**Background**

Roofers, duct fitters and dry-liners trim sheet metal by hand, often on a ladder with the other hand holding the sheet. They need left-cutting aviation tin snips: one-handed shears that cut straight lines and curves to the left. We are a hand-tool maker with moulding, presswork, die casting, machining, forging, grinding and heat treatment in house. Toolmakers, sinterers, foundries, wire formers, platers and fastener stockists are within reach.

**Goals**

- Cut 1.2 mm mild steel anywhere along the blades with at most 300 N from the hand, and also cut 0.7 mm stainless.
- Cut at least 30 mm per stroke.
- Open unaided, pushing the hand back with at least 3 N anywhere in the stroke. Closing empty should take no more than 15 N.
- Lock shut and release with the thumb of the holding hand, at 15 N or less.
- Hang from a 3 mm cord.

**Constraints**

- 100,000 a year, at a works cost of 6 euros or less.
- No longer than 280 mm closed, for the usual tool pouch, and no heavier than 450 g.
- Withstand a 400 N squeeze with something hard caught anywhere between the blades, including the tips.
- Cutting edges of at least 50 HRC.
- Last 100,000 strokes.
- Users must be able to take up blade wear with ordinary spanners.
- Used outdoors in rain, grit and zinc dust, by gloved hands.

**Design reasoning**

**What the sheet asks of the hand**

The edges cross at 8 to 20 degrees. The hardest place is about 30 mm ahead of the blade pivot, where they cross at about 8.1 degrees. With a shear strength of 350 MPa, 1.2 mm sheet takes 1.2² × 350 / (2 × tan 8.1°) = 1,770 N there. At a 31 mm lever that is 55,000 N mm. Ahead of that point the edges spread faster, so less metal is really in shear, which leaves something for friction and for bending the waste.

**One lever or two**

Plain scissors are cheapest. At the full 280 mm, with the tips 56 mm ahead of the pivot and the hand centred 53 mm from the rear end, the hand's lever is 171 mm. The cut then takes 55,000 / 171 = 322 N, which is over the limit.

So two levers work in series. The handles turn about their own pivot, 22 mm behind the centre bolt when shut. Each drives a jaw shank through a link screw 29.5 mm behind the handle pivot and 51.5 mm behind the bolt. That multiplies torque by 51.5 / 29.5 = 1.75 when shut, and by more when open. With the hand 120 mm behind the handle pivot, the cut takes 55,000 / (1.75 × 120) = 262 N.

A ratio of 3 would ease the hand further, but the jaws open 17 degrees, so the handles would have to open about 51. Here they open 31.

**Jaws that pass without a gap**

The jaws lie on opposite sides of the cutting plane. With the thumb handle on top, the blade that comes from below is on the left, which makes the tool left-cutting. The blades are narrow, so that the sheet can bend past them in a curve.

Each boss is 6.5 mm thick and the blade thins to about 3 mm at the tip. Behind the bolt the shank steps over to centre on the cutting plane, so both handles pull in one plane. A plate blank would need to be 10.1 mm thick to contain that step, and the whole jaw would have to be milled down from it. At 100,000 a year I drop forge the jaws in 42CrMo4. The dies ask for 5 degrees of draft and rounded corners.

The body is toughened to 35 HRC. The edge and throat are induction hardened to 56 HRC, then ground to a 75-degree wedge. From 25 mm ahead of the bolt each blade leans over the cutting plane, by 0.04 mm at the tip, so the edges press together where they cross. The lower jaw's edge has 24 scallops, 0.2 mm deep, to stop the sheet sliding forward.

**The centre bolt**

Something hard 20 mm ahead of the bolt holds the jaws almost fully open, where the ratio is 49.2 / 25.2 = 1.95. A 400 N squeeze then gives 400 × 120 × 1.95 = 94,000 N mm at the jaws, and the blade force is 4,700 N. The shank adds 1,900 N, so the bolt carries 6,600 N. Its 7.95 mm journal sees about 6,600 × 3.25 / 48 = 450 MPa in bending, which hardened 42CrMo4 takes.

Two flats key the bolt into the lower jaw, so the moving jaws cannot work the nut round. The journal ends 2 mm short of the outer jaw face. The self-locking M6 nut therefore draws the jaws together, and the same nut takes up wear.

**Two handles from one die**

Solid handles of this outline would weigh about 210 g each, against about 80 g in folded sheet. Even after a slot is milled in each for the shank, a pair would add over 100 g and break the 450 g limit. I press a channel from 2 mm C45, then harden it and paint it black.

One ear at the pivot is flat and the other is stepped out by 2.3 mm. Turn a second handle over and the ears nest with 0.3 mm between them, so one part serves both sides. That saves a set of tools, which the 6 euro aim rewards.

The handles also make the stops. Shut, their inner edges butt from about 24 to 29 mm behind the pivot. Open, a shoulder on each shank meets the front end of the handle's back.

**Screws that cannot pinch**

The pivot and both links turn on 4.88 mm shoulder screws, cold headed in 23MnB4, with rolled M4 ends. Each nut tightens a washer onto the shoulder, so the joint stays free at any sensible torque. A link screw carries up to 1,900 N in double shear, 1,900 / (2 × 18.7) = 51 MPa.

**Opening by itself**

A torsion spring sits round the pivot screw on a nylon bush, with one leg in each handle. The handles leave 7.4 mm, which takes 2.5 turns of 2 mm wire. The rate is about 18 N mm a degree. Wound 16 degrees at assembly, the spring gives 290 N mm open and 850 N mm shut, at about 1,200 MPa in the wire.

**Locking with a thumb**

A hooked latch of 1.5 mm C45 turns on a neck of one link screw and catches the neck of the other, 24 mm away. Two disc springs under it give the drag that keeps it where the thumb leaves it. The neck is 4.2 mm long and sets their height, so the nut's torque does not change the drag.

**Grips**

Bare sheet edges would cut into the hand. Polypropylene grips press onto the tails and snap over a barb on each edge. A horn on each keeps the hand off the jaws, and the thumb grip carries the cord loop. Soft TPE pads, 1.8 mm thick, are moulded on as a second shot where the hand presses.

**Bought parts**

Nuts, washers, disc springs and the bush are standard sizes.

**Order of assembly**

1. Match the jaws, push in the centre bolt and run on its nut.
2. Slide the first handle onto the lower jaw's shank and fit the post screw.
3. Lay in the spring with its bush.
4. Slide on the second handle, which winds the spring, and fit the pivot screw.
5. Fit the latch screw with latch, disc springs and washer, then the three washers and lock nuts.
6. Press on the grips.
7. Set the centre nut until the jaws just drag but still spring open.

**Check against the brief**

- **Cutting force:** 262 N by calculation against 300 N. To be tested, as are 0.7 mm stainless and left-hand curves.
- **Cut per stroke:** met, about 33 mm against 30 mm, in 1.2 mm sheet, from 23 to 56 mm ahead of the bolt.
- **Opening push:** missed. It is 290 / 120 = 2.4 N at full opening, against 3 N, and blade drag of perhaps 3 N could stop the jaws short of it. Reaching 3 N even without drag needs about 20 degrees of preload and takes the wire to about 1,300 MPa. Before release the spring must be redesigned to leave 3 N after blade drag, yet let the handles close at 15 N or less and still last 100,000 strokes. The model does not have that spring yet.
- **Closing empty:** 7 N from the spring when shut, perhaps 10 N with blade drag. The redesigned spring will raise both. To be tested with it.
- **Latch:** an estimated 9 N at the tab. To be tested.
- **Cord:** met by the loop on the thumb grip, about 4 mm high inside toward its rear, against 3 mm.
- **Length and mass:** met, 251 mm against 280 mm and 420 g against 450 g.
- **400 N squeeze:** to be tested. Caught at the tips, it puts about 1,460 N × 14 mm / (5.3 × 6.5²/6) = 550 MPa in the lower jaw's blade. A blade 5 mm deep there would see 930 MPa, close to the toughened body's yield, and a blade that snaps can cut the user. The upper jaw's throat is 12.2 mm deep for the same reason. At 10.4 mm its hard skin might reach 1,150 MPa; the stress falls with the square of the depth, to about 840 MPa. A thick piece at the tips, holding the jaws wide open, raises the blade's 550 MPa to about 610 and the throat's 840 to about 940. That is close to the body's yield, so the stress beneath the throat's hard skin must be worked out before release, and the throat deepened if it is too high. The throat is still the weakest place, the price of narrow blades. The added depth may make tight left curves harder.
- **Edge hardness:** met as specified, 56 HRC against 50.
- **Stroke life:** to be tested.
- **Wear adjustment:** met, with 10 and 11 mm spanners.
- **Weather:** screws and latch are plated and handles painted, but the jaws and the spring are bare steel and need oil. To be tested; if they rust, both need a protective coating, which the model lacks.
- **Cost:** not costed, so the 6 euros are not shown; that sum is due before release. The shared handle, headed screws and standard hardware serve it.

One more point is open: fully open, the grips measure 122 mm across at the middle of the hand, which is wide for small hands. The buyer must say which hands and gloves it has to suit; the handles may have to open less.

design.py (build123d, millimetres) builds the pieces and their assembly, and ends with product, the parts list, where each made piece names the folder of its shop programs. Its other words: bodies: what moves as one, the first standing still; joins: how the copies of a body hold; joints: a tree, each at 0 in the pose drawn; after: joints that move first; holds_by: the pair that keeps a setting, or hand, or load; flexible: thin and springy; stops: copies that meet at the end of a range; loops: pins that close a linkage; springs: their two ends; order: each copy with the way it comes from, and how far; show: about six seconds of the product at work; stands: false if it is held, hung or bolted down; yearly: how many are made in a year; spec: the ratings, loads, sizes and flows of such a product.

FILE: design.py
"""Left-cutting aviation snips. Jaws, handles and grips are drawn shut, about their pivots, with the cutting plane at z = 0."""
from functools import cache
from math import acos, asin, atan2, degrees, radians, tan

from build123d import *


# Linkage
PIVOT_X = 22  # centre bolt to handle pivot
LINK = Vector(29.5, 12)  # link screw, from the handle pivot
EYE = LINK + (PIVOT_X, 0)  # the same screw, from the centre bolt
HANDLE_OPEN = 15.5  # degrees, each handle
LINK_OPEN = LINK.rotate(Axis.Z, HANDLE_OPEN)
JAW_OPEN = degrees(asin(LINK_OPEN.Y / EYE.length) - atan2(EYE.Y, EYE.X))
EYE_OPEN = EYE.rotate(Axis.Z, JAW_OPEN)
PIVOT_OPEN = EYE_OPEN - LINK_OPEN

# Fasteners: each is plain through all that turns on it, and threaded only for its nut
BOLT_AF, BOLT_HEAD, BOLT_TURN = 11, 4, 30  # the hexagon, turned into line with the flats
BOLT_BORE, BOLT_SHANK, BOLT_JOURNAL = 8, 7.95, 11  # the journal runs on through the cutting plane into the lower jaw
FLATS_AF, FLATS_L, FLATS_PLAY = 6.5, 5, 0.1  # two flats key the bolt in the lower jaw
BOLT_D, BOLT_PITCH, BOLT_L = 6, 1, 21  # M6
CENTRE_NUT = (BOLT_D, 10, 5.2, 7)  # bore, flats, hexagon, height: ISO 7040 M6, drawn up snug, with no end play
SCREW_BORE, SCREW_SHANK = 5, 4.88  # room for hardening and plating
SCREW_D, SCREW_PITCH, SCREW_END = 4, 0.7, 7  # M4, beyond the shoulder
LOCK_NUT = (SCREW_D, 7, 3.2, 5)  # ISO 10511 M4, tight on its washer and the screw's shoulder
WASHER_D, WASHER_BORE, WASHER_T = 9, 4.3, 0.8  # ISO 7089 M4
END_PLAY, TIP = 0.1, 0.6  # along the handle pivot; chamfer on the threads
HEAD_D, HEAD_RIM, HEAD_H, HEAD_R = 9.8, 0.9, 2.8, 7
CROSS_L, CROSS_W, CROSS_DEPTH = 4.4, 1, 2.2  # for a size 2 cross-head driver; the wings are straight-sided
CROSS_CONE = [(1.7, 0.2), (0.9, CROSS_DEPTH), (0, 2.7)]  # radius and depth of the recess's middle
NECK_D, POST_H = 6, 5  # post and latch screw stand on the handle with a neck
SPACER_D, SPACER_BORE, SPACER_T = 12, 6.4, 1.6  # ISO 7089 M6, under the latch
DISC_D, DISC_BORE, DISC_T = 12.5, 6.2, 0.35  # DIN 2093 C; two, rim to rim, give the latch its drag
DISC_H = 0.55  # as fitted, pressing with 135 N; 0.8 when free
BUSH_D, BUSH_BORE, BUSH_L = 11, 5.3, 7  # carries the spring's coil

# Handles; outlines are corners (x, y, radius)
SHEET, CHANNEL = 2, 3.7  # thickness; half the inside width
CHEEK = CHANNEL + SHEET
STEP, STEP_X, STEP_RUN, STEP_R = SHEET + 0.3, 19, 4, 3  # one ear is stepped out, over the other handle's flat ear
EAR_R, EDGE_ANGLE = 8.5, 16
STOP_FROM, STOP_TO, STOP_Y = 18, 29, 0.1  # shut, the handles' edges butt along this length; room for burr and paint
BACK = Vector(26.5, 21.5)  # where the back begins; ahead of it the ears stay flat, clear of the shank
MOUTH_X, TAIL_X, SOCKET_X = 63, 150, 166  # tail and socket
HANDLE_HOLE, RIM_Y = 5.1, -16
CHANNEL_ROWS = [  # x, back, half width, corner radius
    (-12, 26, CHEEK, 5), (BACK.X, 26, CHEEK, 5), (36, 25.6, CHEEK, 5), (43, 25.3, 6, 5.2),
    (56, 24.7, 7.6, 6.8), (MOUTH_X, 24.4, 8, 7.2), (SOCKET_X, 23.4, 7, 6.2)]
TAIL_EDGE = [(85, 12.6), (105, 14.6), (TAIL_X, 15.6)]
BARB_X, BARB_L, BARB_H = 138, 4, 0.6  # a barb on each edge of the tail snaps into the grip

# Jaws
JAW_T, DRAFT, JAW_ROUND = 6.5, 5, 1.2
SHANK_T = 2 * CHANNEL - 0.2  # coined, a running fit in the handle
BLADE_SET, SET_X, TIP_X = 0.04, -25, -56  # each blade leans over the cutting plane toward its tip, so that the edges press where they cross
SET_SLOPE = BLADE_SET / (SET_X - TIP_X)
CRANK_X, CRANK_RUN = 12.5, 8  # the shank steps onto the cutting plane
EYE_R, WEDGE = 7.5, 75  # the shank's end; the angle behind the cutting edge
HEEL, SHOULDER = [EYE + Vector(BACK.X - LINK.X, y).rotate(Axis.Z, HANDLE_OPEN - JAW_OPEN) for y in (9.5, 16)]  # the opening stop
SHANK = [
    (7, -13.7, 11), (11, -1, 20), (13.8, 13.2, 8), (29, 11.5, 20), (50, EYE.Y - EYE_R, 9),
    (EYE.X + EYE_R, EYE.Y - EYE_R, EYE_R), (EYE.X + EYE_R, HEEL.Y, EYE_R - 1),
    (HEEL.X, HEEL.Y, 1.5), (SHOULDER.X, SHOULDER.Y, 1.9), (26, 27.3, 60)]
UPPER_BLADE = [  # as forged: on from the shank, through the throat and round the tip
    (3, 19.3, 40), (-14.6, 0.2, 4), (-24, 7, 15), (-40, 13.3, 70), (TIP_X, 15.7, 2), (TIP_X, 10.2, 2), (-35, 0.4, 150), (-11, -15.6, 14)]
LOWER_BLADE = [
    (1, 21, 35), (-13.5, 1, 4), (-22, 1.8, 15), (-38, -3.9, 50), (-56.6, -13.2, 2), (-54, -19.4, 2), (-34, -12.4, 115), (-14, -9.4, 14), (-5, -14.5, 10)]
UPPER_EDGE = [(-17, 2.8, 0), (-40, 12.3, 90), (-60, 15.3, 0)]  # as ground, run out at both ends
LOWER_EDGE = [(-16, 3, 0), (-38, -4.8, 120), (-60, -15.9, 0)]  # crosses the upper edge at 8 to 20 degrees
JAW_SIDE = [(-62, 2, 0), (-35, JAW_T, 90), (CRANK_X, JAW_T, 8), (CRANK_X + CRANK_RUN, SHANK_T / 2, 8), (65, SHANK_T / 2, 0)]
TEETH, TOOTH_START, TOOTH_PITCH, TOOTH_D, TOOTH_DEPTH, TOOTH_H = 24, 6, 1.5, 2, 0.2, 1.2  # serrations
MARK, MARK_D, MARK_DEPTH = (32, 19.8), 8.4, 0.6  # round recess in the lower jaw

# Spring
WIRE, COIL_R, COIL_PITCH = 2, 7.5, 2.05
LEG_ANGLE, LEG_L, KNEE_ANGLE, KNEE_R = 3, 33.5, 50, 5
FOOT_L = 34.8  # each foot bears on the inside of a handle's back
COIL_ANGLE = 900 - 2 * LEG_ANGLE
COIL_H = COIL_PITCH * COIL_ANGLE / 360
PRELOAD = 16  # degrees that the legs stand wider when free

# Latch
LATCH_T, LATCH_R, LATCH_HOLE = 1.5, 6.8, NECK_D + 0.2
LATCH_Z = CHEEK + SPACER_T + 2 * DISC_H
LATCH_NECK = LATCH_Z + LATCH_T - CHEEK  # its length sets the disc springs, whatever the nut's torque
LATCH_SHUT, LATCH_BACK = HANDLE_OPEN - 90, 20.5  # degrees from where it is parked: on the post, against the grip
LATCH_OUTLINE = [
    (-LATCH_R, LATCH_R, LATCH_R - 0.1), (-LATCH_R, -LATCH_R, LATCH_R - 0.3), (8, -6.1, 30), (18.3, -7, 1.5),
    (21.7, NECK_D / 2, NECK_D / 2), (27.9, NECK_D / 2, NECK_D / 2), (26.4, -9.5, 1.2), (36, -1.5, 2), (26.5, LATCH_R, 2)]
TAB_X, TAB_L, TAB_H, TAB_R, TAB_CORNER = 17, 15, 5.4, 1.5 * LATCH_T, 1.5
BOSS_X, BOSS_L, BOSS_W, BOSS_H = 9.2, 5.5, 3.5, 1
PILOT, PILOT_D = (14.8, -2.2), 2

# Grips
GRIP_ROWS = [  # inner side x, y; outer side x, y; half thickness
    (67.5, 7.6, 62, 26.7, 10.7), (81, 8.7, 78, 27.2, 10.7), (96, 11.2, 95, 29.2, 10.7), (111, 12.3, 111, 30.5, 10.7),
    (126, 12.1, 127, 30, 10.7), (141, 11.7, 143, 28.4, 10.7), (156, 13.2, 160, 29, 10.7), (171, 16.4, 177, 29.7, 10.5)]
COLLAR_ROWS = [(66.5, 7.1, 60.3, 27.3, 11.1), (68, 6.5, 61.8, 28, 11.7), (70.2, 8.3, 64.2, 26.2, 10.2)]
END_CENTRE, END_R, END_ROUND = (28.5, 68), 150, 1.2  # the domed, slanted end
GRIP_FIT, PAD_T = 0.1, 1.8  # the socket's interference, a side; the pad's thickness
THUMB_HORN = [  # y, front, back, half thickness, how far the section wraps round the grip
    (18, 65.5, 100, 9.3, 0), (26, 65, 90, 9.9, 5), (31, 66, 81.5, 9.4, 4.5), (36.5, 67.2, 77.6, 8.2, 3),
    (41.5, 68.3, 75.6, 6, 1), (44.6, 69.5, 74.4, 3.6, 0), (45.8, 70.8, 73.2, 1.4, 0)]
FINGER_HORN = [
    (18, 69, 105, 9.3, 0), (26, 76, 100, 10, 5), (31, 81, 93, 9.6, 4.5), (36, 82.1, 90, 8.3, 3),
    (40.5, 82.4, 89, 6.1, 1), (43.6, 83, 88, 3.6, 0), (44.8, 84.3, 86.7, 1.4, 0)]
CORE_Y, CORE_FLOOR, CORE_SLOPE = 26.8, 5.5, 12  # the horns are cored from below
THUMB_CORE = [(69, CORE_Y, 1), (80.5, CORE_Y, 1), (74, 35.5, 10), (72.7, 42, 0.8), (70.8, 42, 0.8)]
FINGER_CORE = [(83, CORE_Y, 0.8), (92, CORE_Y, 0.8), (87, 33, 8), (86.5, 41, 0.7), (84.8, 41, 0.7), (84.6, 32, 8)]
WINDOW_PLAY, WINDOW_H, WINDOW_Z = 0.4, 1.4, 7.7  # takes the barbs, cored from below
THUMB_PAD_X, FINGER_PAD_X, PAD_Y = 104, 98, 19.3
LUG = [(146, 14, 0), (150.5, 6.5, 5), (167.5, 7.5, 4.5), (167.5, 17.5, 0)]  # hanging loop
LUG_HOLE = [(150.5, 14, 0), (153.5, 9.6, 2), (164.3, 10.3, 2), (164.3, 17.5, 0)]
LUG_T, LUG_ROUND = 3.8, 1.2

LINK_GRIP, PIVOT_GRIP = 2 * CHEEK, 2 * (CHEEK + STEP) + END_PLAY  # the screws' journals
LIFT = CHEEK + STEP + END_PLAY + SCREW_END  # the cutting plane over the floor
ON = (Align.CENTER, Align.CENTER, Align.MIN)


def rounded(corners, close=True):
    """A line through corners (x, y, radius)."""
    with BuildLine(mode=Mode.PRIVATE) as line:
        FilletPolyline([c[:2] for c in corners], radius=[c[2] for c in (corners if close else corners[1:-1])], close=close)
    return line.wire()


def outline(corners):
    face = Face(rounded(corners))
    return face if face.normal_at().Z > 0 else -face


def drafted(face, height, angle):
    """A prism whose walls lean in from the XY plane."""
    with BuildPart(mode=Mode.PRIVATE) as prism:
        extrude(face, height)
        draft(prism.faces().filter_by(lambda f: abs(f.normal_at().Z) < 0.5), Plane.XY if height > 0 else Plane.YX, angle)
    return prism.part


def jaw_forging(blade, stock=0):
    """A jaw as it leaves the dies, with stock on its cutting face."""
    plan = outline(SHANK + blade)
    with BuildPart() as underside:
        add(drafted(plan, -SHANK_T / 2, DRAFT))
        fillet(underside.faces().sort_by(Axis.Z)[0].edges(), JAW_ROUND)
        with BuildSketch(Plane.XZ):
            foot = CRANK_X + CRANK_RUN * stock / (SHANK_T / 2)
            Polygon((SET_X, -stock), (-62, -stock - SET_SLOPE * (SET_X + 62)), (-62, -SHANK_T), (CRANK_X + 2 * CRANK_RUN, -SHANK_T), (foot, -stock), align=None)
        extrude(amount=40, both=True, mode=Mode.SUBTRACT)
    with BuildPart() as jaw:
        add(drafted(plan, JAW_T + 1, DRAFT))
        with BuildSketch(Plane.XZ):
            add(outline([*JAW_SIDE, (65, -1, 0), (-62, -1, 0)]))
        extrude(amount=40, both=True, mode=Mode.INTERSECT)
        top = jaw.faces().filter_by(lambda f: f.normal_at().Z > 0.5)
        fillet([e for e in top.edges() if sum(e in f.edges() for f in top) == 1], JAW_ROUND)
        add(underside.part)
    return jaw.part


def finished_jaw(blade, edge):
    with BuildPart() as jaw:
        add(jaw_forging(blade))
        add(drafted(Pos(0, 0, -1) * outline([*edge, (edge[-1][0], 30, 0), (-20, 20, 0)]), JAW_T + 2, WEDGE - 90), mode=Mode.SUBTRACT)  # bevel
        with Locations(EYE):
            Hole(SCREW_BORE / 2)
    return jaw.part


def serrations():
    """The centres of the scallops in the lower edge."""
    edge = rounded(LOWER_EDGE, close=False)
    steps = [(TOOTH_START + k * TOOTH_PITCH) / edge.length for k in range(TEETH)]
    return [edge @ s + (edge % s).rotate(Axis.Z, -90) * (TOOTH_D / 2 - TOOTH_DEPTH) for s in steps]


def mark_recess():
    return Pos(*MARK, -SHANK_T / 2) * Cone(MARK_D / 2, MARK_D / 2 - MARK_DEPTH, MARK_DEPTH, align=ON, mode=Mode.PRIVATE)


def flatted(d, flats):
    """A circle with two flats, which face along x."""
    with BuildSketch(mode=Mode.PRIVATE) as key:
        Circle(d / 2)
        Rectangle(flats, 2 * d, mode=Mode.INTERSECT)
    return key.face()


def keyhole():
    return flatted(BOLT_SHANK + FLATS_PLAY, FLATS_AF + FLATS_PLAY)


def make_upper_jaw():
    with BuildPart() as jaw:
        add(finished_jaw(UPPER_BLADE, UPPER_EDGE))
        Hole(BOLT_BORE / 2)
    return jaw.part


def make_lower_jaw():
    with BuildPart() as jaw:
        add(finished_jaw(LOWER_BLADE, LOWER_EDGE))
        extrude(keyhole(), JAW_T, mode=Mode.SUBTRACT)
        add(mark_recess(), mode=Mode.SUBTRACT)
        with Locations(serrations()):
            Cylinder(TOOTH_D / 2, 2 * TOOTH_H, mode=Mode.SUBTRACT)
    return jaw.part


def inner_edge(x):
    """The y of a handle's inner edge behind the stop."""
    return STOP_Y + (x - STOP_TO) * tan(radians(EDGE_ANGLE))


def tail_edge(x):
    """The y of that edge near the tail's end."""
    (x0, y0), (x1, y1) = TAIL_EDGE[1:]
    return y0 + (y1 - y0) * (x - x0) / (x1 - x0)


def u_section(back, below, above, radius):
    return outline([(RIM_Y, -below, 0), (back, -below, radius), (back, above, radius), (RIM_Y, above, 0)])


@cache
def channel(inset):
    """The room within a handle's outer skin, less inset."""
    rows = [(x, back - inset, half - inset, radius - inset) for x, back, half, radius in CHANNEL_ROWS]
    nose, back, half, radius = rows[0]
    with BuildPart() as room:
        with BuildSketch(Plane.YZ.offset(nose)):
            add(u_section(back, half, half + STEP + 0.1, radius))
        extrude(amount=BACK.X - nose)
        with BuildSketch(Plane.XZ):  # the stepped ear
            x = STEP_X - inset * tan(atan2(STEP, STEP_RUN) / 2)
            add(outline([(nose, 0, 0), (nose, half + STEP, 0), (x, half + STEP, STEP_R + SHEET - inset), (x + STEP_RUN, half, STEP_R + inset), (BACK.X, half, 0), (BACK.X, 0, 0)]))
        extrude(amount=30, both=True, mode=Mode.INTERSECT)
        for x, back, half, radius in rows:
            with BuildSketch(Plane.YZ.offset(x)):
                add(u_section(back, half, half, radius))
        loft(ruled=True)
    return room.part


def make_handle():
    foot, top = [(p.normalized() * EAR_R).rotate(Axis.Z, side * degrees(acos(EAR_R / p.length))) for p, side in ((Vector(STOP_FROM, STOP_Y), -1), (BACK, 1))]
    with BuildPart() as handle:
        add(channel(0))
        add(channel(SHEET), mode=Mode.SUBTRACT)
        with BuildSketch():
            with BuildLine():
                Polyline(foot, (STOP_FROM, STOP_Y), (STOP_TO, STOP_Y), (MOUTH_X, inner_edge(MOUTH_X)), *TAIL_EDGE, (TAIL_X, 30), (BACK.X, 30), BACK, top)
                ThreePointArc(top, (-EAR_R, 0), foot)
            make_face()
            with Locations((BARB_X, tail_edge(BARB_X))):
                Polygon((0, -BARB_H), (2 * BARB_L, BARB_H), (0, BARB_H), align=None)
        extrude(amount=12, both=True, mode=Mode.INTERSECT)
        with Locations((0, 0), LINK):
            Hole(HANDLE_HOLE / 2)
    return handle.part


def d_section(x0, y0, x1, y1, half):
    """A grip's section: flat on the inner side (x0, y0), round on the outer (x1, y1)."""
    edges = []
    for side in (half, -half):
        p = [Vector(x0 + u * (x1 - x0), y0 + u * (y1 - y0), v * side) for u, v in ((0, 0), (0.015, 0.76), (0.02, 1), (0.16, 1), (0.72, 1), (0.985, 0.66), (1, 0))]
        edges += [Edge.make_line(*p[:2]), Edge.make_bezier(*p[1:4]), Edge.make_bezier(*p[3:])]
    return Face(Wire(edges))


def horn_section(y, front, back, half, wrap):
    arch = [(front + 0.2, y, 1), (front + 0.7, y - 1.6 * wrap, 1.1), (back - (back - front) / 4, y - 1.6 * wrap, 1.1), (back - 0.2, y, 1)]
    return Wire([Edge.make_bezier((front, y, 0), *[(u, v, w * side) for u, v, w in arch], (back, y, 0)) for side in (half, -half)])


@cache
def grip_body(inset):
    with BuildPart() as body:
        loft([d_section(x0, y0 + inset, x1, y1 - inset, half - inset) for x0, y0, x1, y1, half in GRIP_ROWS])
        with Locations(END_CENTRE):
            Sphere(END_R - inset, rotation=(0, 0, 90), mode=Mode.INTERSECT)
        if not inset:
            fillet(body.faces().filter_by(GeomType.SPHERE).edges(), END_ROUND)
    return body.part


@cache
def pad_room(start):
    with BuildPart() as room:
        with BuildSketch():
            add(outline([(start - 2, 36, 0), (start + 3, PAD_Y + 2, 12), (start + 26, PAD_Y, 80), (163, PAD_Y + 0.4, 10), (180, 12, 0), (180, 36, 0)]))
        extrude(amount=13, both=True)
        add(grip_body(PAD_T), mode=Mode.SUBTRACT)
    return room.part


@cache
def socket():
    with BuildPart() as room:
        with BuildSketch():
            Polygon((50, inner_edge(50)), (MOUTH_X, inner_edge(MOUTH_X)), *TAIL_EDGE, (SOCKET_X, 18), (SOCKET_X, 30), (50, 30), align=None)
        extrude(amount=12, both=True)
        add(channel(GRIP_FIT), mode=Mode.INTERSECT)
    return room.part


def hanging_lug():
    with BuildPart(mode=Mode.PRIVATE) as lug:
        extrude(outline([*LUG, *LUG_HOLE[::-1]]), LUG_T / 2, both=True)
        fillet(lug.faces().filter_by(Axis.Z).edges().filter_by(lambda e: e.center().Y < 13), LUG_ROUND)
    return lug.part


def grip_skin(horn, lug=False):
    """Grip and pad as one solid."""
    with BuildPart() as skin:
        add(Solid.make_loft([horn_section(*row) for row in horn]))
        add(grip_body(0))
        loft([d_section(*row) for row in COLLAR_ROWS])
        if lug:
            add(hanging_lug())
    return skin.part


def pockets(corners, side):
    """The pocket in a horn and the barbs' window, open toward that side in z."""
    with BuildPart(mode=Mode.PRIVATE) as horn:
        add(Pos(0, 0, -side * (CORE_FLOOR + 1)) * drafted(outline(corners), side * 20, -0.75))
        split(bisect_by=Plane((0, CORE_Y, -side * CORE_FLOOR), z_dir=(0, -tan(radians(CORE_SLOPE)), side)))
    front, back, y = BARB_X - WINDOW_PLAY, BARB_X + BARB_L + WINDOW_PLAY, tail_edge(BARB_X)
    slot = outline([(front, y + 1, 0), (front, y - WINDOW_H, 0.4), (back, y - WINDOW_H, 0.4), (back, y + 1, 0)])
    with BuildPart(mode=Mode.PRIVATE) as window:
        add(Pos(0, 0, -side * WINDOW_Z) * drafted(slot, side * 20, -0.75))
        split(bisect_by=Plane((BARB_X, y, 0), z_dir=(tail_edge(BARB_X + 1) - y, -1, 0)))
    return Compound([horn.part, window.part])


def grip(skin, pad_x, core):
    with BuildPart() as part:
        add(skin)
        for room in (pad_room(pad_x), socket(), core):
            add(room, mode=Mode.SUBTRACT)
    return part.part


def pad(start):
    with BuildPart() as part:
        add(grip_body(0))
        add(pad_room(start), mode=Mode.INTERSECT)
    return part.part


def make_thumb_grip():
    return grip(grip_skin(THUMB_HORN, lug=True), THUMB_PAD_X, pockets(THUMB_CORE, -1))


def make_finger_grip():
    return grip(grip_skin(FINGER_HORN), FINGER_PAD_X, pockets(FINGER_CORE, 1))


def make_thumb_pad():
    return pad(THUMB_PAD_X)


def make_finger_pad():
    return pad(FINGER_PAD_X)


def make_latch():
    with BuildPart() as latch:
        extrude(outline(LATCH_OUTLINE), LATCH_T)
        with BuildSketch(Plane.YZ.offset(TAB_X)):  # thumb tab
            out = LATCH_R + TAB_R
            add(outline([(LATCH_R - 1, 0, 0), (out + LATCH_T, 0, TAB_R + LATCH_T), (out + LATCH_T, TAB_H, 0), (out, TAB_H, 0), (out, LATCH_T, TAB_R), (LATCH_R - 1, LATCH_T, 0)]))
        extrude(amount=TAB_L / 2, both=True)
        fillet(latch.edges().filter_by(Axis.Y).group_by(Axis.Z)[-1], TAB_CORNER)
        for z, mode in ((LATCH_T, Mode.ADD), (0, Mode.SUBTRACT)):  # embossed oval
            with BuildSketch(Plane((BOSS_X, 0, z))):
                SlotOverall(BOSS_L + 2 * BOSS_H, BOSS_W + 2 * BOSS_H)
            extrude(amount=BOSS_H, taper=45, mode=mode)
        fillet(latch.faces().filter_by(Axis.Z).filter_by_position(Axis.Z, LATCH_T + BOSS_H, LATCH_T + BOSS_H + 0.1).edges(), 1.5)
        Hole(LATCH_HOLE / 2)
        with Locations(PILOT):
            Hole(PILOT_D / 2)
    return latch.part


def spring_leg():
    """Root, knee and tip of the leg on the +y side."""
    way, foot = [Vector(1, 0).rotate(Axis.Z, a) for a in (LEG_ANGLE, LEG_ANGLE + KNEE_ANGLE)]
    root = way.rotate(Axis.Z, 90) * COIL_R - (0, 0, COIL_H / 2)
    return root, root + way * LEG_L, root + way * LEG_L + foot * FOOT_L


def make_spring():
    with BuildPart() as spring:
        with BuildLine() as path:
            leg = FilletPolyline(spring_leg(), radius=KNEE_R)
            add(Edge.make_helix(COIL_PITCH, COIL_H, COIL_R, (0, 0, -COIL_H / 2)).rotate(Axis.Z, 90 + LEG_ANGLE))
            add(leg.rotate(Axis.X, 180))
        with BuildSketch(Plane(path.wire() @ 0, z_dir=path.wire() % 0)):
            Circle(WIRE / 2)
        sweep(path=path.wire(), transition=Transition.TRANSFORMED)
    return spring.part


def blank_radius(d, pitch):
    """Of a shank before its thread is rolled."""
    return round(d - 0.65 * pitch, 2) / 2


def threaded_end(d, pitch, shoulder, length):
    """The half section from a shoulder down: one pitch of run-out, then the thread."""
    r = blank_radius(d, pitch)
    return [(r, -shoulder), (r, -shoulder - pitch), (d / 2, -shoulder - pitch), (d / 2, TIP - length), (d / 2 - TIP, -length), (0, -length)]

def cross():
    """The corners of a cross recess."""
    arm = [(CROSS_W / 2 + 0.5, -CROSS_W / 2), (CROSS_L / 2, -CROSS_W / 2), (CROSS_L / 2, CROSS_W / 2), (CROSS_W / 2 + 0.5, CROSS_W / 2)]
    return [tuple(Vector(p).rotate(Axis.Z, a))[:2] for a in range(0, 360, 90) for p in arm]

def screw_shank(neck, grip):
    """The half section from the head down to the shoulder: the neck, if there is one, and the journal."""
    top = [(NECK_D / 2, 0), (NECK_D / 2, -neck)] if neck else []
    return [*top, (SCREW_SHANK / 2, -neck), (SCREW_SHANK / 2, -neck - grip)]


def screw_head():
    """The half section from the rim over the dome into the recess."""
    cone = [(r, HEAD_H - depth) for r, depth in CROSS_CONE]
    with BuildLine(mode=Mode.PRIVATE) as head:
        Line((HEAD_D / 2, 0), (HEAD_D / 2, HEAD_RIM))
        RadiusArc((HEAD_D / 2, HEAD_RIM), cone[0], -HEAD_R)
        Polyline(cone)
    return head.wire()


def screw(neck, grip):
    with BuildPart() as part:
        with BuildSketch(Plane.XZ):
            with BuildLine():
                add(head := screw_head())
                Polyline(head @ 0, *screw_shank(neck, grip), *threaded_end(SCREW_D, SCREW_PITCH, neck + grip, neck + grip + SCREW_END), head @ 1)
            make_face()
        revolve()
        with BuildSketch(Plane.XY.offset(HEAD_H)):
            Polygon(cross(), align=None)
        extrude(amount=-CROSS_DEPTH, mode=Mode.SUBTRACT)
    return part.part


def make_pivot_screw():
    return screw(0, PIVOT_GRIP)


def make_latch_screw():
    return screw(LATCH_NECK, LINK_GRIP)


def make_post_screw():
    return screw(POST_H, LINK_GRIP)


def hexagon(flats, height):
    """A hexagon on z = 0, its corners chamfered at the top."""
    with BuildPart(mode=Mode.PRIVATE) as part:
        with BuildSketch():
            RegularPolygon(flats / 2, 6, major_radius=False)
        extrude(amount=height)
        Cone(flats / 2 - 0.2 + height * 1.7, flats / 2 - 0.2, height, align=ON, mode=Mode.INTERSECT)
    return part.part


def make_centre_bolt():
    with BuildPart() as bolt:
        with BuildSketch(Plane.XZ):
            Polygon((0, -BOLT_JOURNAL), *threaded_end(BOLT_D, BOLT_PITCH, BOLT_JOURNAL, BOLT_L), align=None)
        revolve()
        extrude(Pos(0, 0, -BOLT_JOURNAL) * flatted(BOLT_SHANK, FLATS_AF), FLATS_L)
        with BuildSketch():
            Circle(BOLT_SHANK / 2)
        extrude(amount=FLATS_L - BOLT_JOURNAL)
        add(hexagon(BOLT_AF, BOLT_HEAD), rotation=(0, 0, BOLT_TURN))
    return bolt.part


def lock_nut(bore, flats, hexagon_h, height):
    with BuildPart() as nut:
        add(hexagon(flats, hexagon_h))
        Cylinder(flats / 2 - 0.25, height, align=ON)
        Hole(bore / 2)
    return nut.part


def make_centre_nut():
    return lock_nut(*CENTRE_NUT)


def make_lock_nut():
    return lock_nut(*LOCK_NUT)


def ring(d, bore, height):
    with BuildPart() as part:
        Cylinder(d / 2, height, align=ON)
        Hole(bore / 2)
    return part.part


def make_washer():
    return ring(WASHER_D, WASHER_BORE, WASHER_T)


def make_latch_washer():
    return ring(SPACER_D, SPACER_BORE, SPACER_T)


def make_spring_bush():
    return ring(BUSH_D, BUSH_BORE, BUSH_L)


def make_disc_spring():
    with BuildPart() as disc:
        with BuildSketch(Plane.XZ):
            Polygon((DISC_D / 2, 0), (DISC_D / 2, DISC_T), (DISC_BORE / 2, DISC_H), (DISC_BORE / 2, DISC_H - DISC_T), align=None)
        revolve()
    return disc.part


BOLT_AT = Vector(0, 0, LIFT)
PIVOT_AT, LINK_AT, POST_AT = BOLT_AT + PIVOT_OPEN, BOLT_AT + EYE_OPEN, BOLT_AT + (EYE_OPEN.X, -EYE_OPEN.Y)

if __name__ == "__main__":
    flip = Rot(180, 0, 0)
    bolt, pivot, link, post = Pos(BOLT_AT), Pos(PIVOT_AT), Pos(LINK_AT), Pos(POST_AT)
    far, near = pivot * Rot(0, 0, HANDLE_OPEN), pivot * flip * Rot(0, 0, HANDLE_OPEN)
    shoulders = [pivot * flip * Pos(0, 0, CHEEK + STEP + END_PLAY), link * flip * Pos(0, 0, CHEEK), post * flip * Pos(0, 0, CHEEK)]
    handle, nut, washer, disc = make_handle(), make_lock_nut(), make_washer(), make_disc_spring()
    assembly = Compound(children=[
        bolt * flip * Rot(0, 0, JAW_OPEN) * make_lower_jaw(),  # Lower jaw-1
        bolt * Rot(0, 0, JAW_OPEN) * make_upper_jaw(),  # Upper jaw-1
        bolt * Pos(0, 0, JAW_T) * Rot(0, 0, -JAW_OPEN) * make_centre_bolt(),  # Centre bolt-1
        bolt * flip * Pos(0, 0, JAW_T) * make_centre_nut(),  # Centre nut-1
        far * handle,  # Handle-1
        near * handle,  # Handle-2
        pivot * make_spring(),  # Spring-1
        pivot * Pos(0, 0, -CHANNEL) * make_spring_bush(),  # Spring bush-1
        pivot * Pos(0, 0, CHEEK + STEP) * make_pivot_screw(),  # Pivot screw-1
        link * Pos(0, 0, CHEEK + LATCH_NECK) * make_latch_screw(),  # Latch screw-1
        post * Pos(0, 0, CHEEK + POST_H) * make_post_screw(),  # Post screw-1
        *[place * washer for place in shoulders],  # Washer
        *[place * Pos(0, 0, WASHER_T) * nut for place in shoulders],  # Lock nut
        link * Pos(0, 0, CHEEK) * make_latch_washer(),  # Latch washer-1
        *[link * Pos(0, 0, LATCH_Z - DISC_H) * side * disc for side in (flip, Pos())],  # Disc spring
        link * Pos(0, 0, LATCH_Z) * make_latch(),  # Latch-1
        far * make_thumb_grip(),  # Thumb grip-1
        far * make_thumb_pad(),  # Thumb pad-1
        near * make_finger_grip(),  # Finger grip-1
        near * make_finger_pad(),  # Finger pad-1
    ])

UP, DOWN, SHUT = [0, 0, 1], [0, 0, -1], -2 * HANDLE_OPEN
FAR, NEAR = [Vector(1, 0).rotate(Axis.Z, a) for a in (HANDLE_OPEN, -HANDLE_OPEN)]
SPRING_TIP = spring_leg()[2]
product = {
    "name": "Left-cutting aviation snips",
    "yearly": 100000,
    "pieces": {
        "Lower jaw": {"folder": "lower_jaw", "material": "alloy steel 42CrMo4", "finish": "#77715f steel"},
        "Upper jaw": {"folder": "upper_jaw", "material": "alloy steel 42CrMo4", "finish": "#77715f steel"},
        "Centre bolt": {"folder": "centre_bolt", "material": "alloy steel 42CrMo4", "finish": "nickel"},
        "Centre nut": {"bought": "ISO7040 M6"},
        "Handle": {"folder": "handle", "material": "steel C45", "finish": "black paint"},
        "Spring": {"folder": "spring", "material": "spring steel", "finish": "bright steel", "flexible": True},
        "Spring bush": {"bought": "round spacer M5 x 7, bore 5.3, outside 11, nylon", "material": "PA6", "finish": "black plastic", "grams": 0.6},
        "Pivot screw": {"folder": "pivot_screw", "material": "bolt steel 23MnB4", "finish": "nickel"},
        "Latch screw": {"folder": "latch_screw", "material": "bolt steel 23MnB4", "finish": "nickel"},
        "Post screw": {"folder": "post_screw", "material": "bolt steel 23MnB4", "finish": "nickel"},
        "Lock nut": {"bought": "ISO10511 M4"},
        "Washer": {"bought": "ISO7089 M4"},
        "Latch washer": {"bought": "ISO7089 M6"},
        "Disc spring": {"bought": "disc spring DIN 2093 C, 12.5 x 6.2 x 0.35, 151 N", "material": "spring steel 51CrV4", "finish": "phosphated, dark grey", "grams": 0.25, "flexible": True},
        "Latch": {"folder": "latch", "material": "steel C45", "finish": "nickel"},
        "Thumb grip": {"folder": "thumb_grip", "material": "PP", "finish": "#b01e20 plastic"},
        "Finger grip": {"folder": "finger_grip", "material": "PP", "finish": "#b01e20 plastic"},
        "Thumb pad": {"folder": "thumb_pad", "material": "TPE", "finish": "black rubber"},
        "Finger pad": {"folder": "finger_pad", "material": "TPE", "finish": "black rubber"}},
    "bodies": {
        "lower jaw": ["Lower jaw-1", "Centre bolt-1", "Centre nut-1"],
        "upper jaw": ["Upper jaw-1"],
        "post handle": ["Handle-2", "Post screw-1", "Washer-3", "Lock nut-3", "Finger grip-1", "Finger pad-1"],
        # the pivot screw with its nut, and the bush, float in both handles; they are counted with this one
        "latch handle": ["Handle-1", "Pivot screw-1", "Spring bush-1", "Washer-1", "Lock nut-1", "Latch screw-1", "Washer-2", "Lock nut-2",
                         "Latch washer-1", "Disc spring-1", "Disc spring-2", "Thumb grip-1", "Thumb pad-1"],
        "latch": ["Latch-1"]},
    "joins": [["Thumb grip-1", "Handle-1", "press"], ["Finger grip-1", "Handle-2", "press"],
              ["Thumb grip-1", "Handle-1", "snap"], ["Finger grip-1", "Handle-2", "snap"],
              ["Thumb pad-1", "Thumb grip-1", "overmould"], ["Finger pad-1", "Finger grip-1", "overmould"]],
    "joints": [
        {"name": "jaws", "type": "hinge", "on": "lower jaw", "moves": "upper jaw", "at": BOLT_AT, "axis": UP},
        {"name": "link", "type": "hinge", "on": "lower jaw", "moves": "post handle", "at": POST_AT, "axis": UP},
        {"name": "squeeze", "type": "hinge", "on": "post handle", "moves": "latch handle", "at": PIVOT_AT, "axis": UP, "range": [SHUT, 0]},
        {"name": "latch", "type": "hinge", "on": "latch handle", "moves": "latch", "at": LINK_AT, "axis": UP, "range": [LATCH_SHUT, LATCH_BACK],
         "after": {"squeeze": SHUT}, "holds_by": ["Disc spring-2", "Latch-1"]}],  # with the handles open it misses the post and swings on
    "loops": [{"between": ["upper jaw", "latch handle"], "at": LINK_AT, "axis": UP}],
    "stops": [{"joint": "squeeze", "at": 0, "between": ["Lower jaw-1", "Handle-2"]},
              {"joint": "squeeze", "at": SHUT, "between": ["Handle-1", "Handle-2"]},
              {"joint": "latch", "at": LATCH_SHUT, "between": ["Latch-1", "Post screw-1"]},
              {"joint": "latch", "at": LATCH_BACK, "between": ["Latch-1", "Thumb grip-1"]}],
    "springs": [{"copy": "Spring-1", "from": ["latch handle", PIVOT_AT + SPRING_TIP], "to": ["post handle", PIVOT_AT + SPRING_TIP.rotate(Axis.X, 180)]}],
    "order": [
        {"put": ["Lower jaw-1"]},
        {"put": ["Upper jaw-1"], "from": UP, "travel": 15},
        {"put": ["Centre bolt-1"], "from": UP, "travel": 25},
        {"put": ["Centre nut-1"], "from": DOWN, "travel": 12},
        {"put": ["Handle-2"], "from": NEAR, "travel": 60},
        {"put": ["Post screw-1"], "from": UP, "travel": 30},
        {"group": "spring", "steps": [{"put": ["Spring-1"]}, {"put": ["Spring bush-1"], "from": DOWN, "travel": 10}]},
        {"put": ["@spring"], "from": [1, 0, 0], "travel": 70},
        {"put": ["Handle-1"], "from": FAR, "travel": 70},  # this winds the spring, which is drawn as fitted
        {"put": ["Pivot screw-1"], "from": UP, "travel": 30},
        {"group": "latch", "steps": [{"put": ["Latch screw-1"]},
                                     *[{"put": [copy], "from": DOWN, "travel": 25} for copy in ("Latch-1", "Disc spring-2", "Disc spring-1", "Latch washer-1")]]},
        {"put": ["@latch"], "from": UP, "travel": 30},
        {"put": ["Washer-1", "Washer-2", "Washer-3"], "from": DOWN, "travel": 12},
        {"put": ["Lock nut-1", "Lock nut-2", "Lock nut-3"], "from": DOWN, "travel": 12},
        # each pad is moulded onto its grip, not put on
        {"group": "thumb grip", "steps": [{"put": ["Thumb grip-1"]}, {"put": ["Thumb pad-1"], "from": FAR.rotate(Axis.Z, 75), "travel": 25}]},
        {"put": ["@thumb grip"], "from": FAR, "travel": 100},
        {"group": "finger grip", "steps": [{"put": ["Finger grip-1"]}, {"put": ["Finger pad-1"], "from": NEAR.rotate(Axis.Z, -75), "travel": 25}]},
        {"put": ["@finger grip"], "from": NEAR, "travel": 100}],
    "spec": {"size": [241, 152, None], "grams": 420,
             "work": [{"drive": "squeeze", "by": "hand", "out": "jaws", "travel": 16.5, "newtons": 55000}],  # N mm: 1.2 mm mild steel, in the middle of the blades
             "loads": [{"joint": "squeeze", "newtons": 400}]},  # a full squeeze
    "stands": False,  # a hand tool
    "show": [{"move": {"squeeze": SHUT}, "seconds": 1}, {"move": {"squeeze": 0}, "seconds": 0.7}, {"move": {"squeeze": SHUT}, "seconds": 1},
             {"move": {"latch": LATCH_SHUT}, "seconds": 1.2}, {"move": {"latch": 0}, "seconds": 1.2}, {"move": {"squeeze": 0}, "seconds": 0.9}],
}
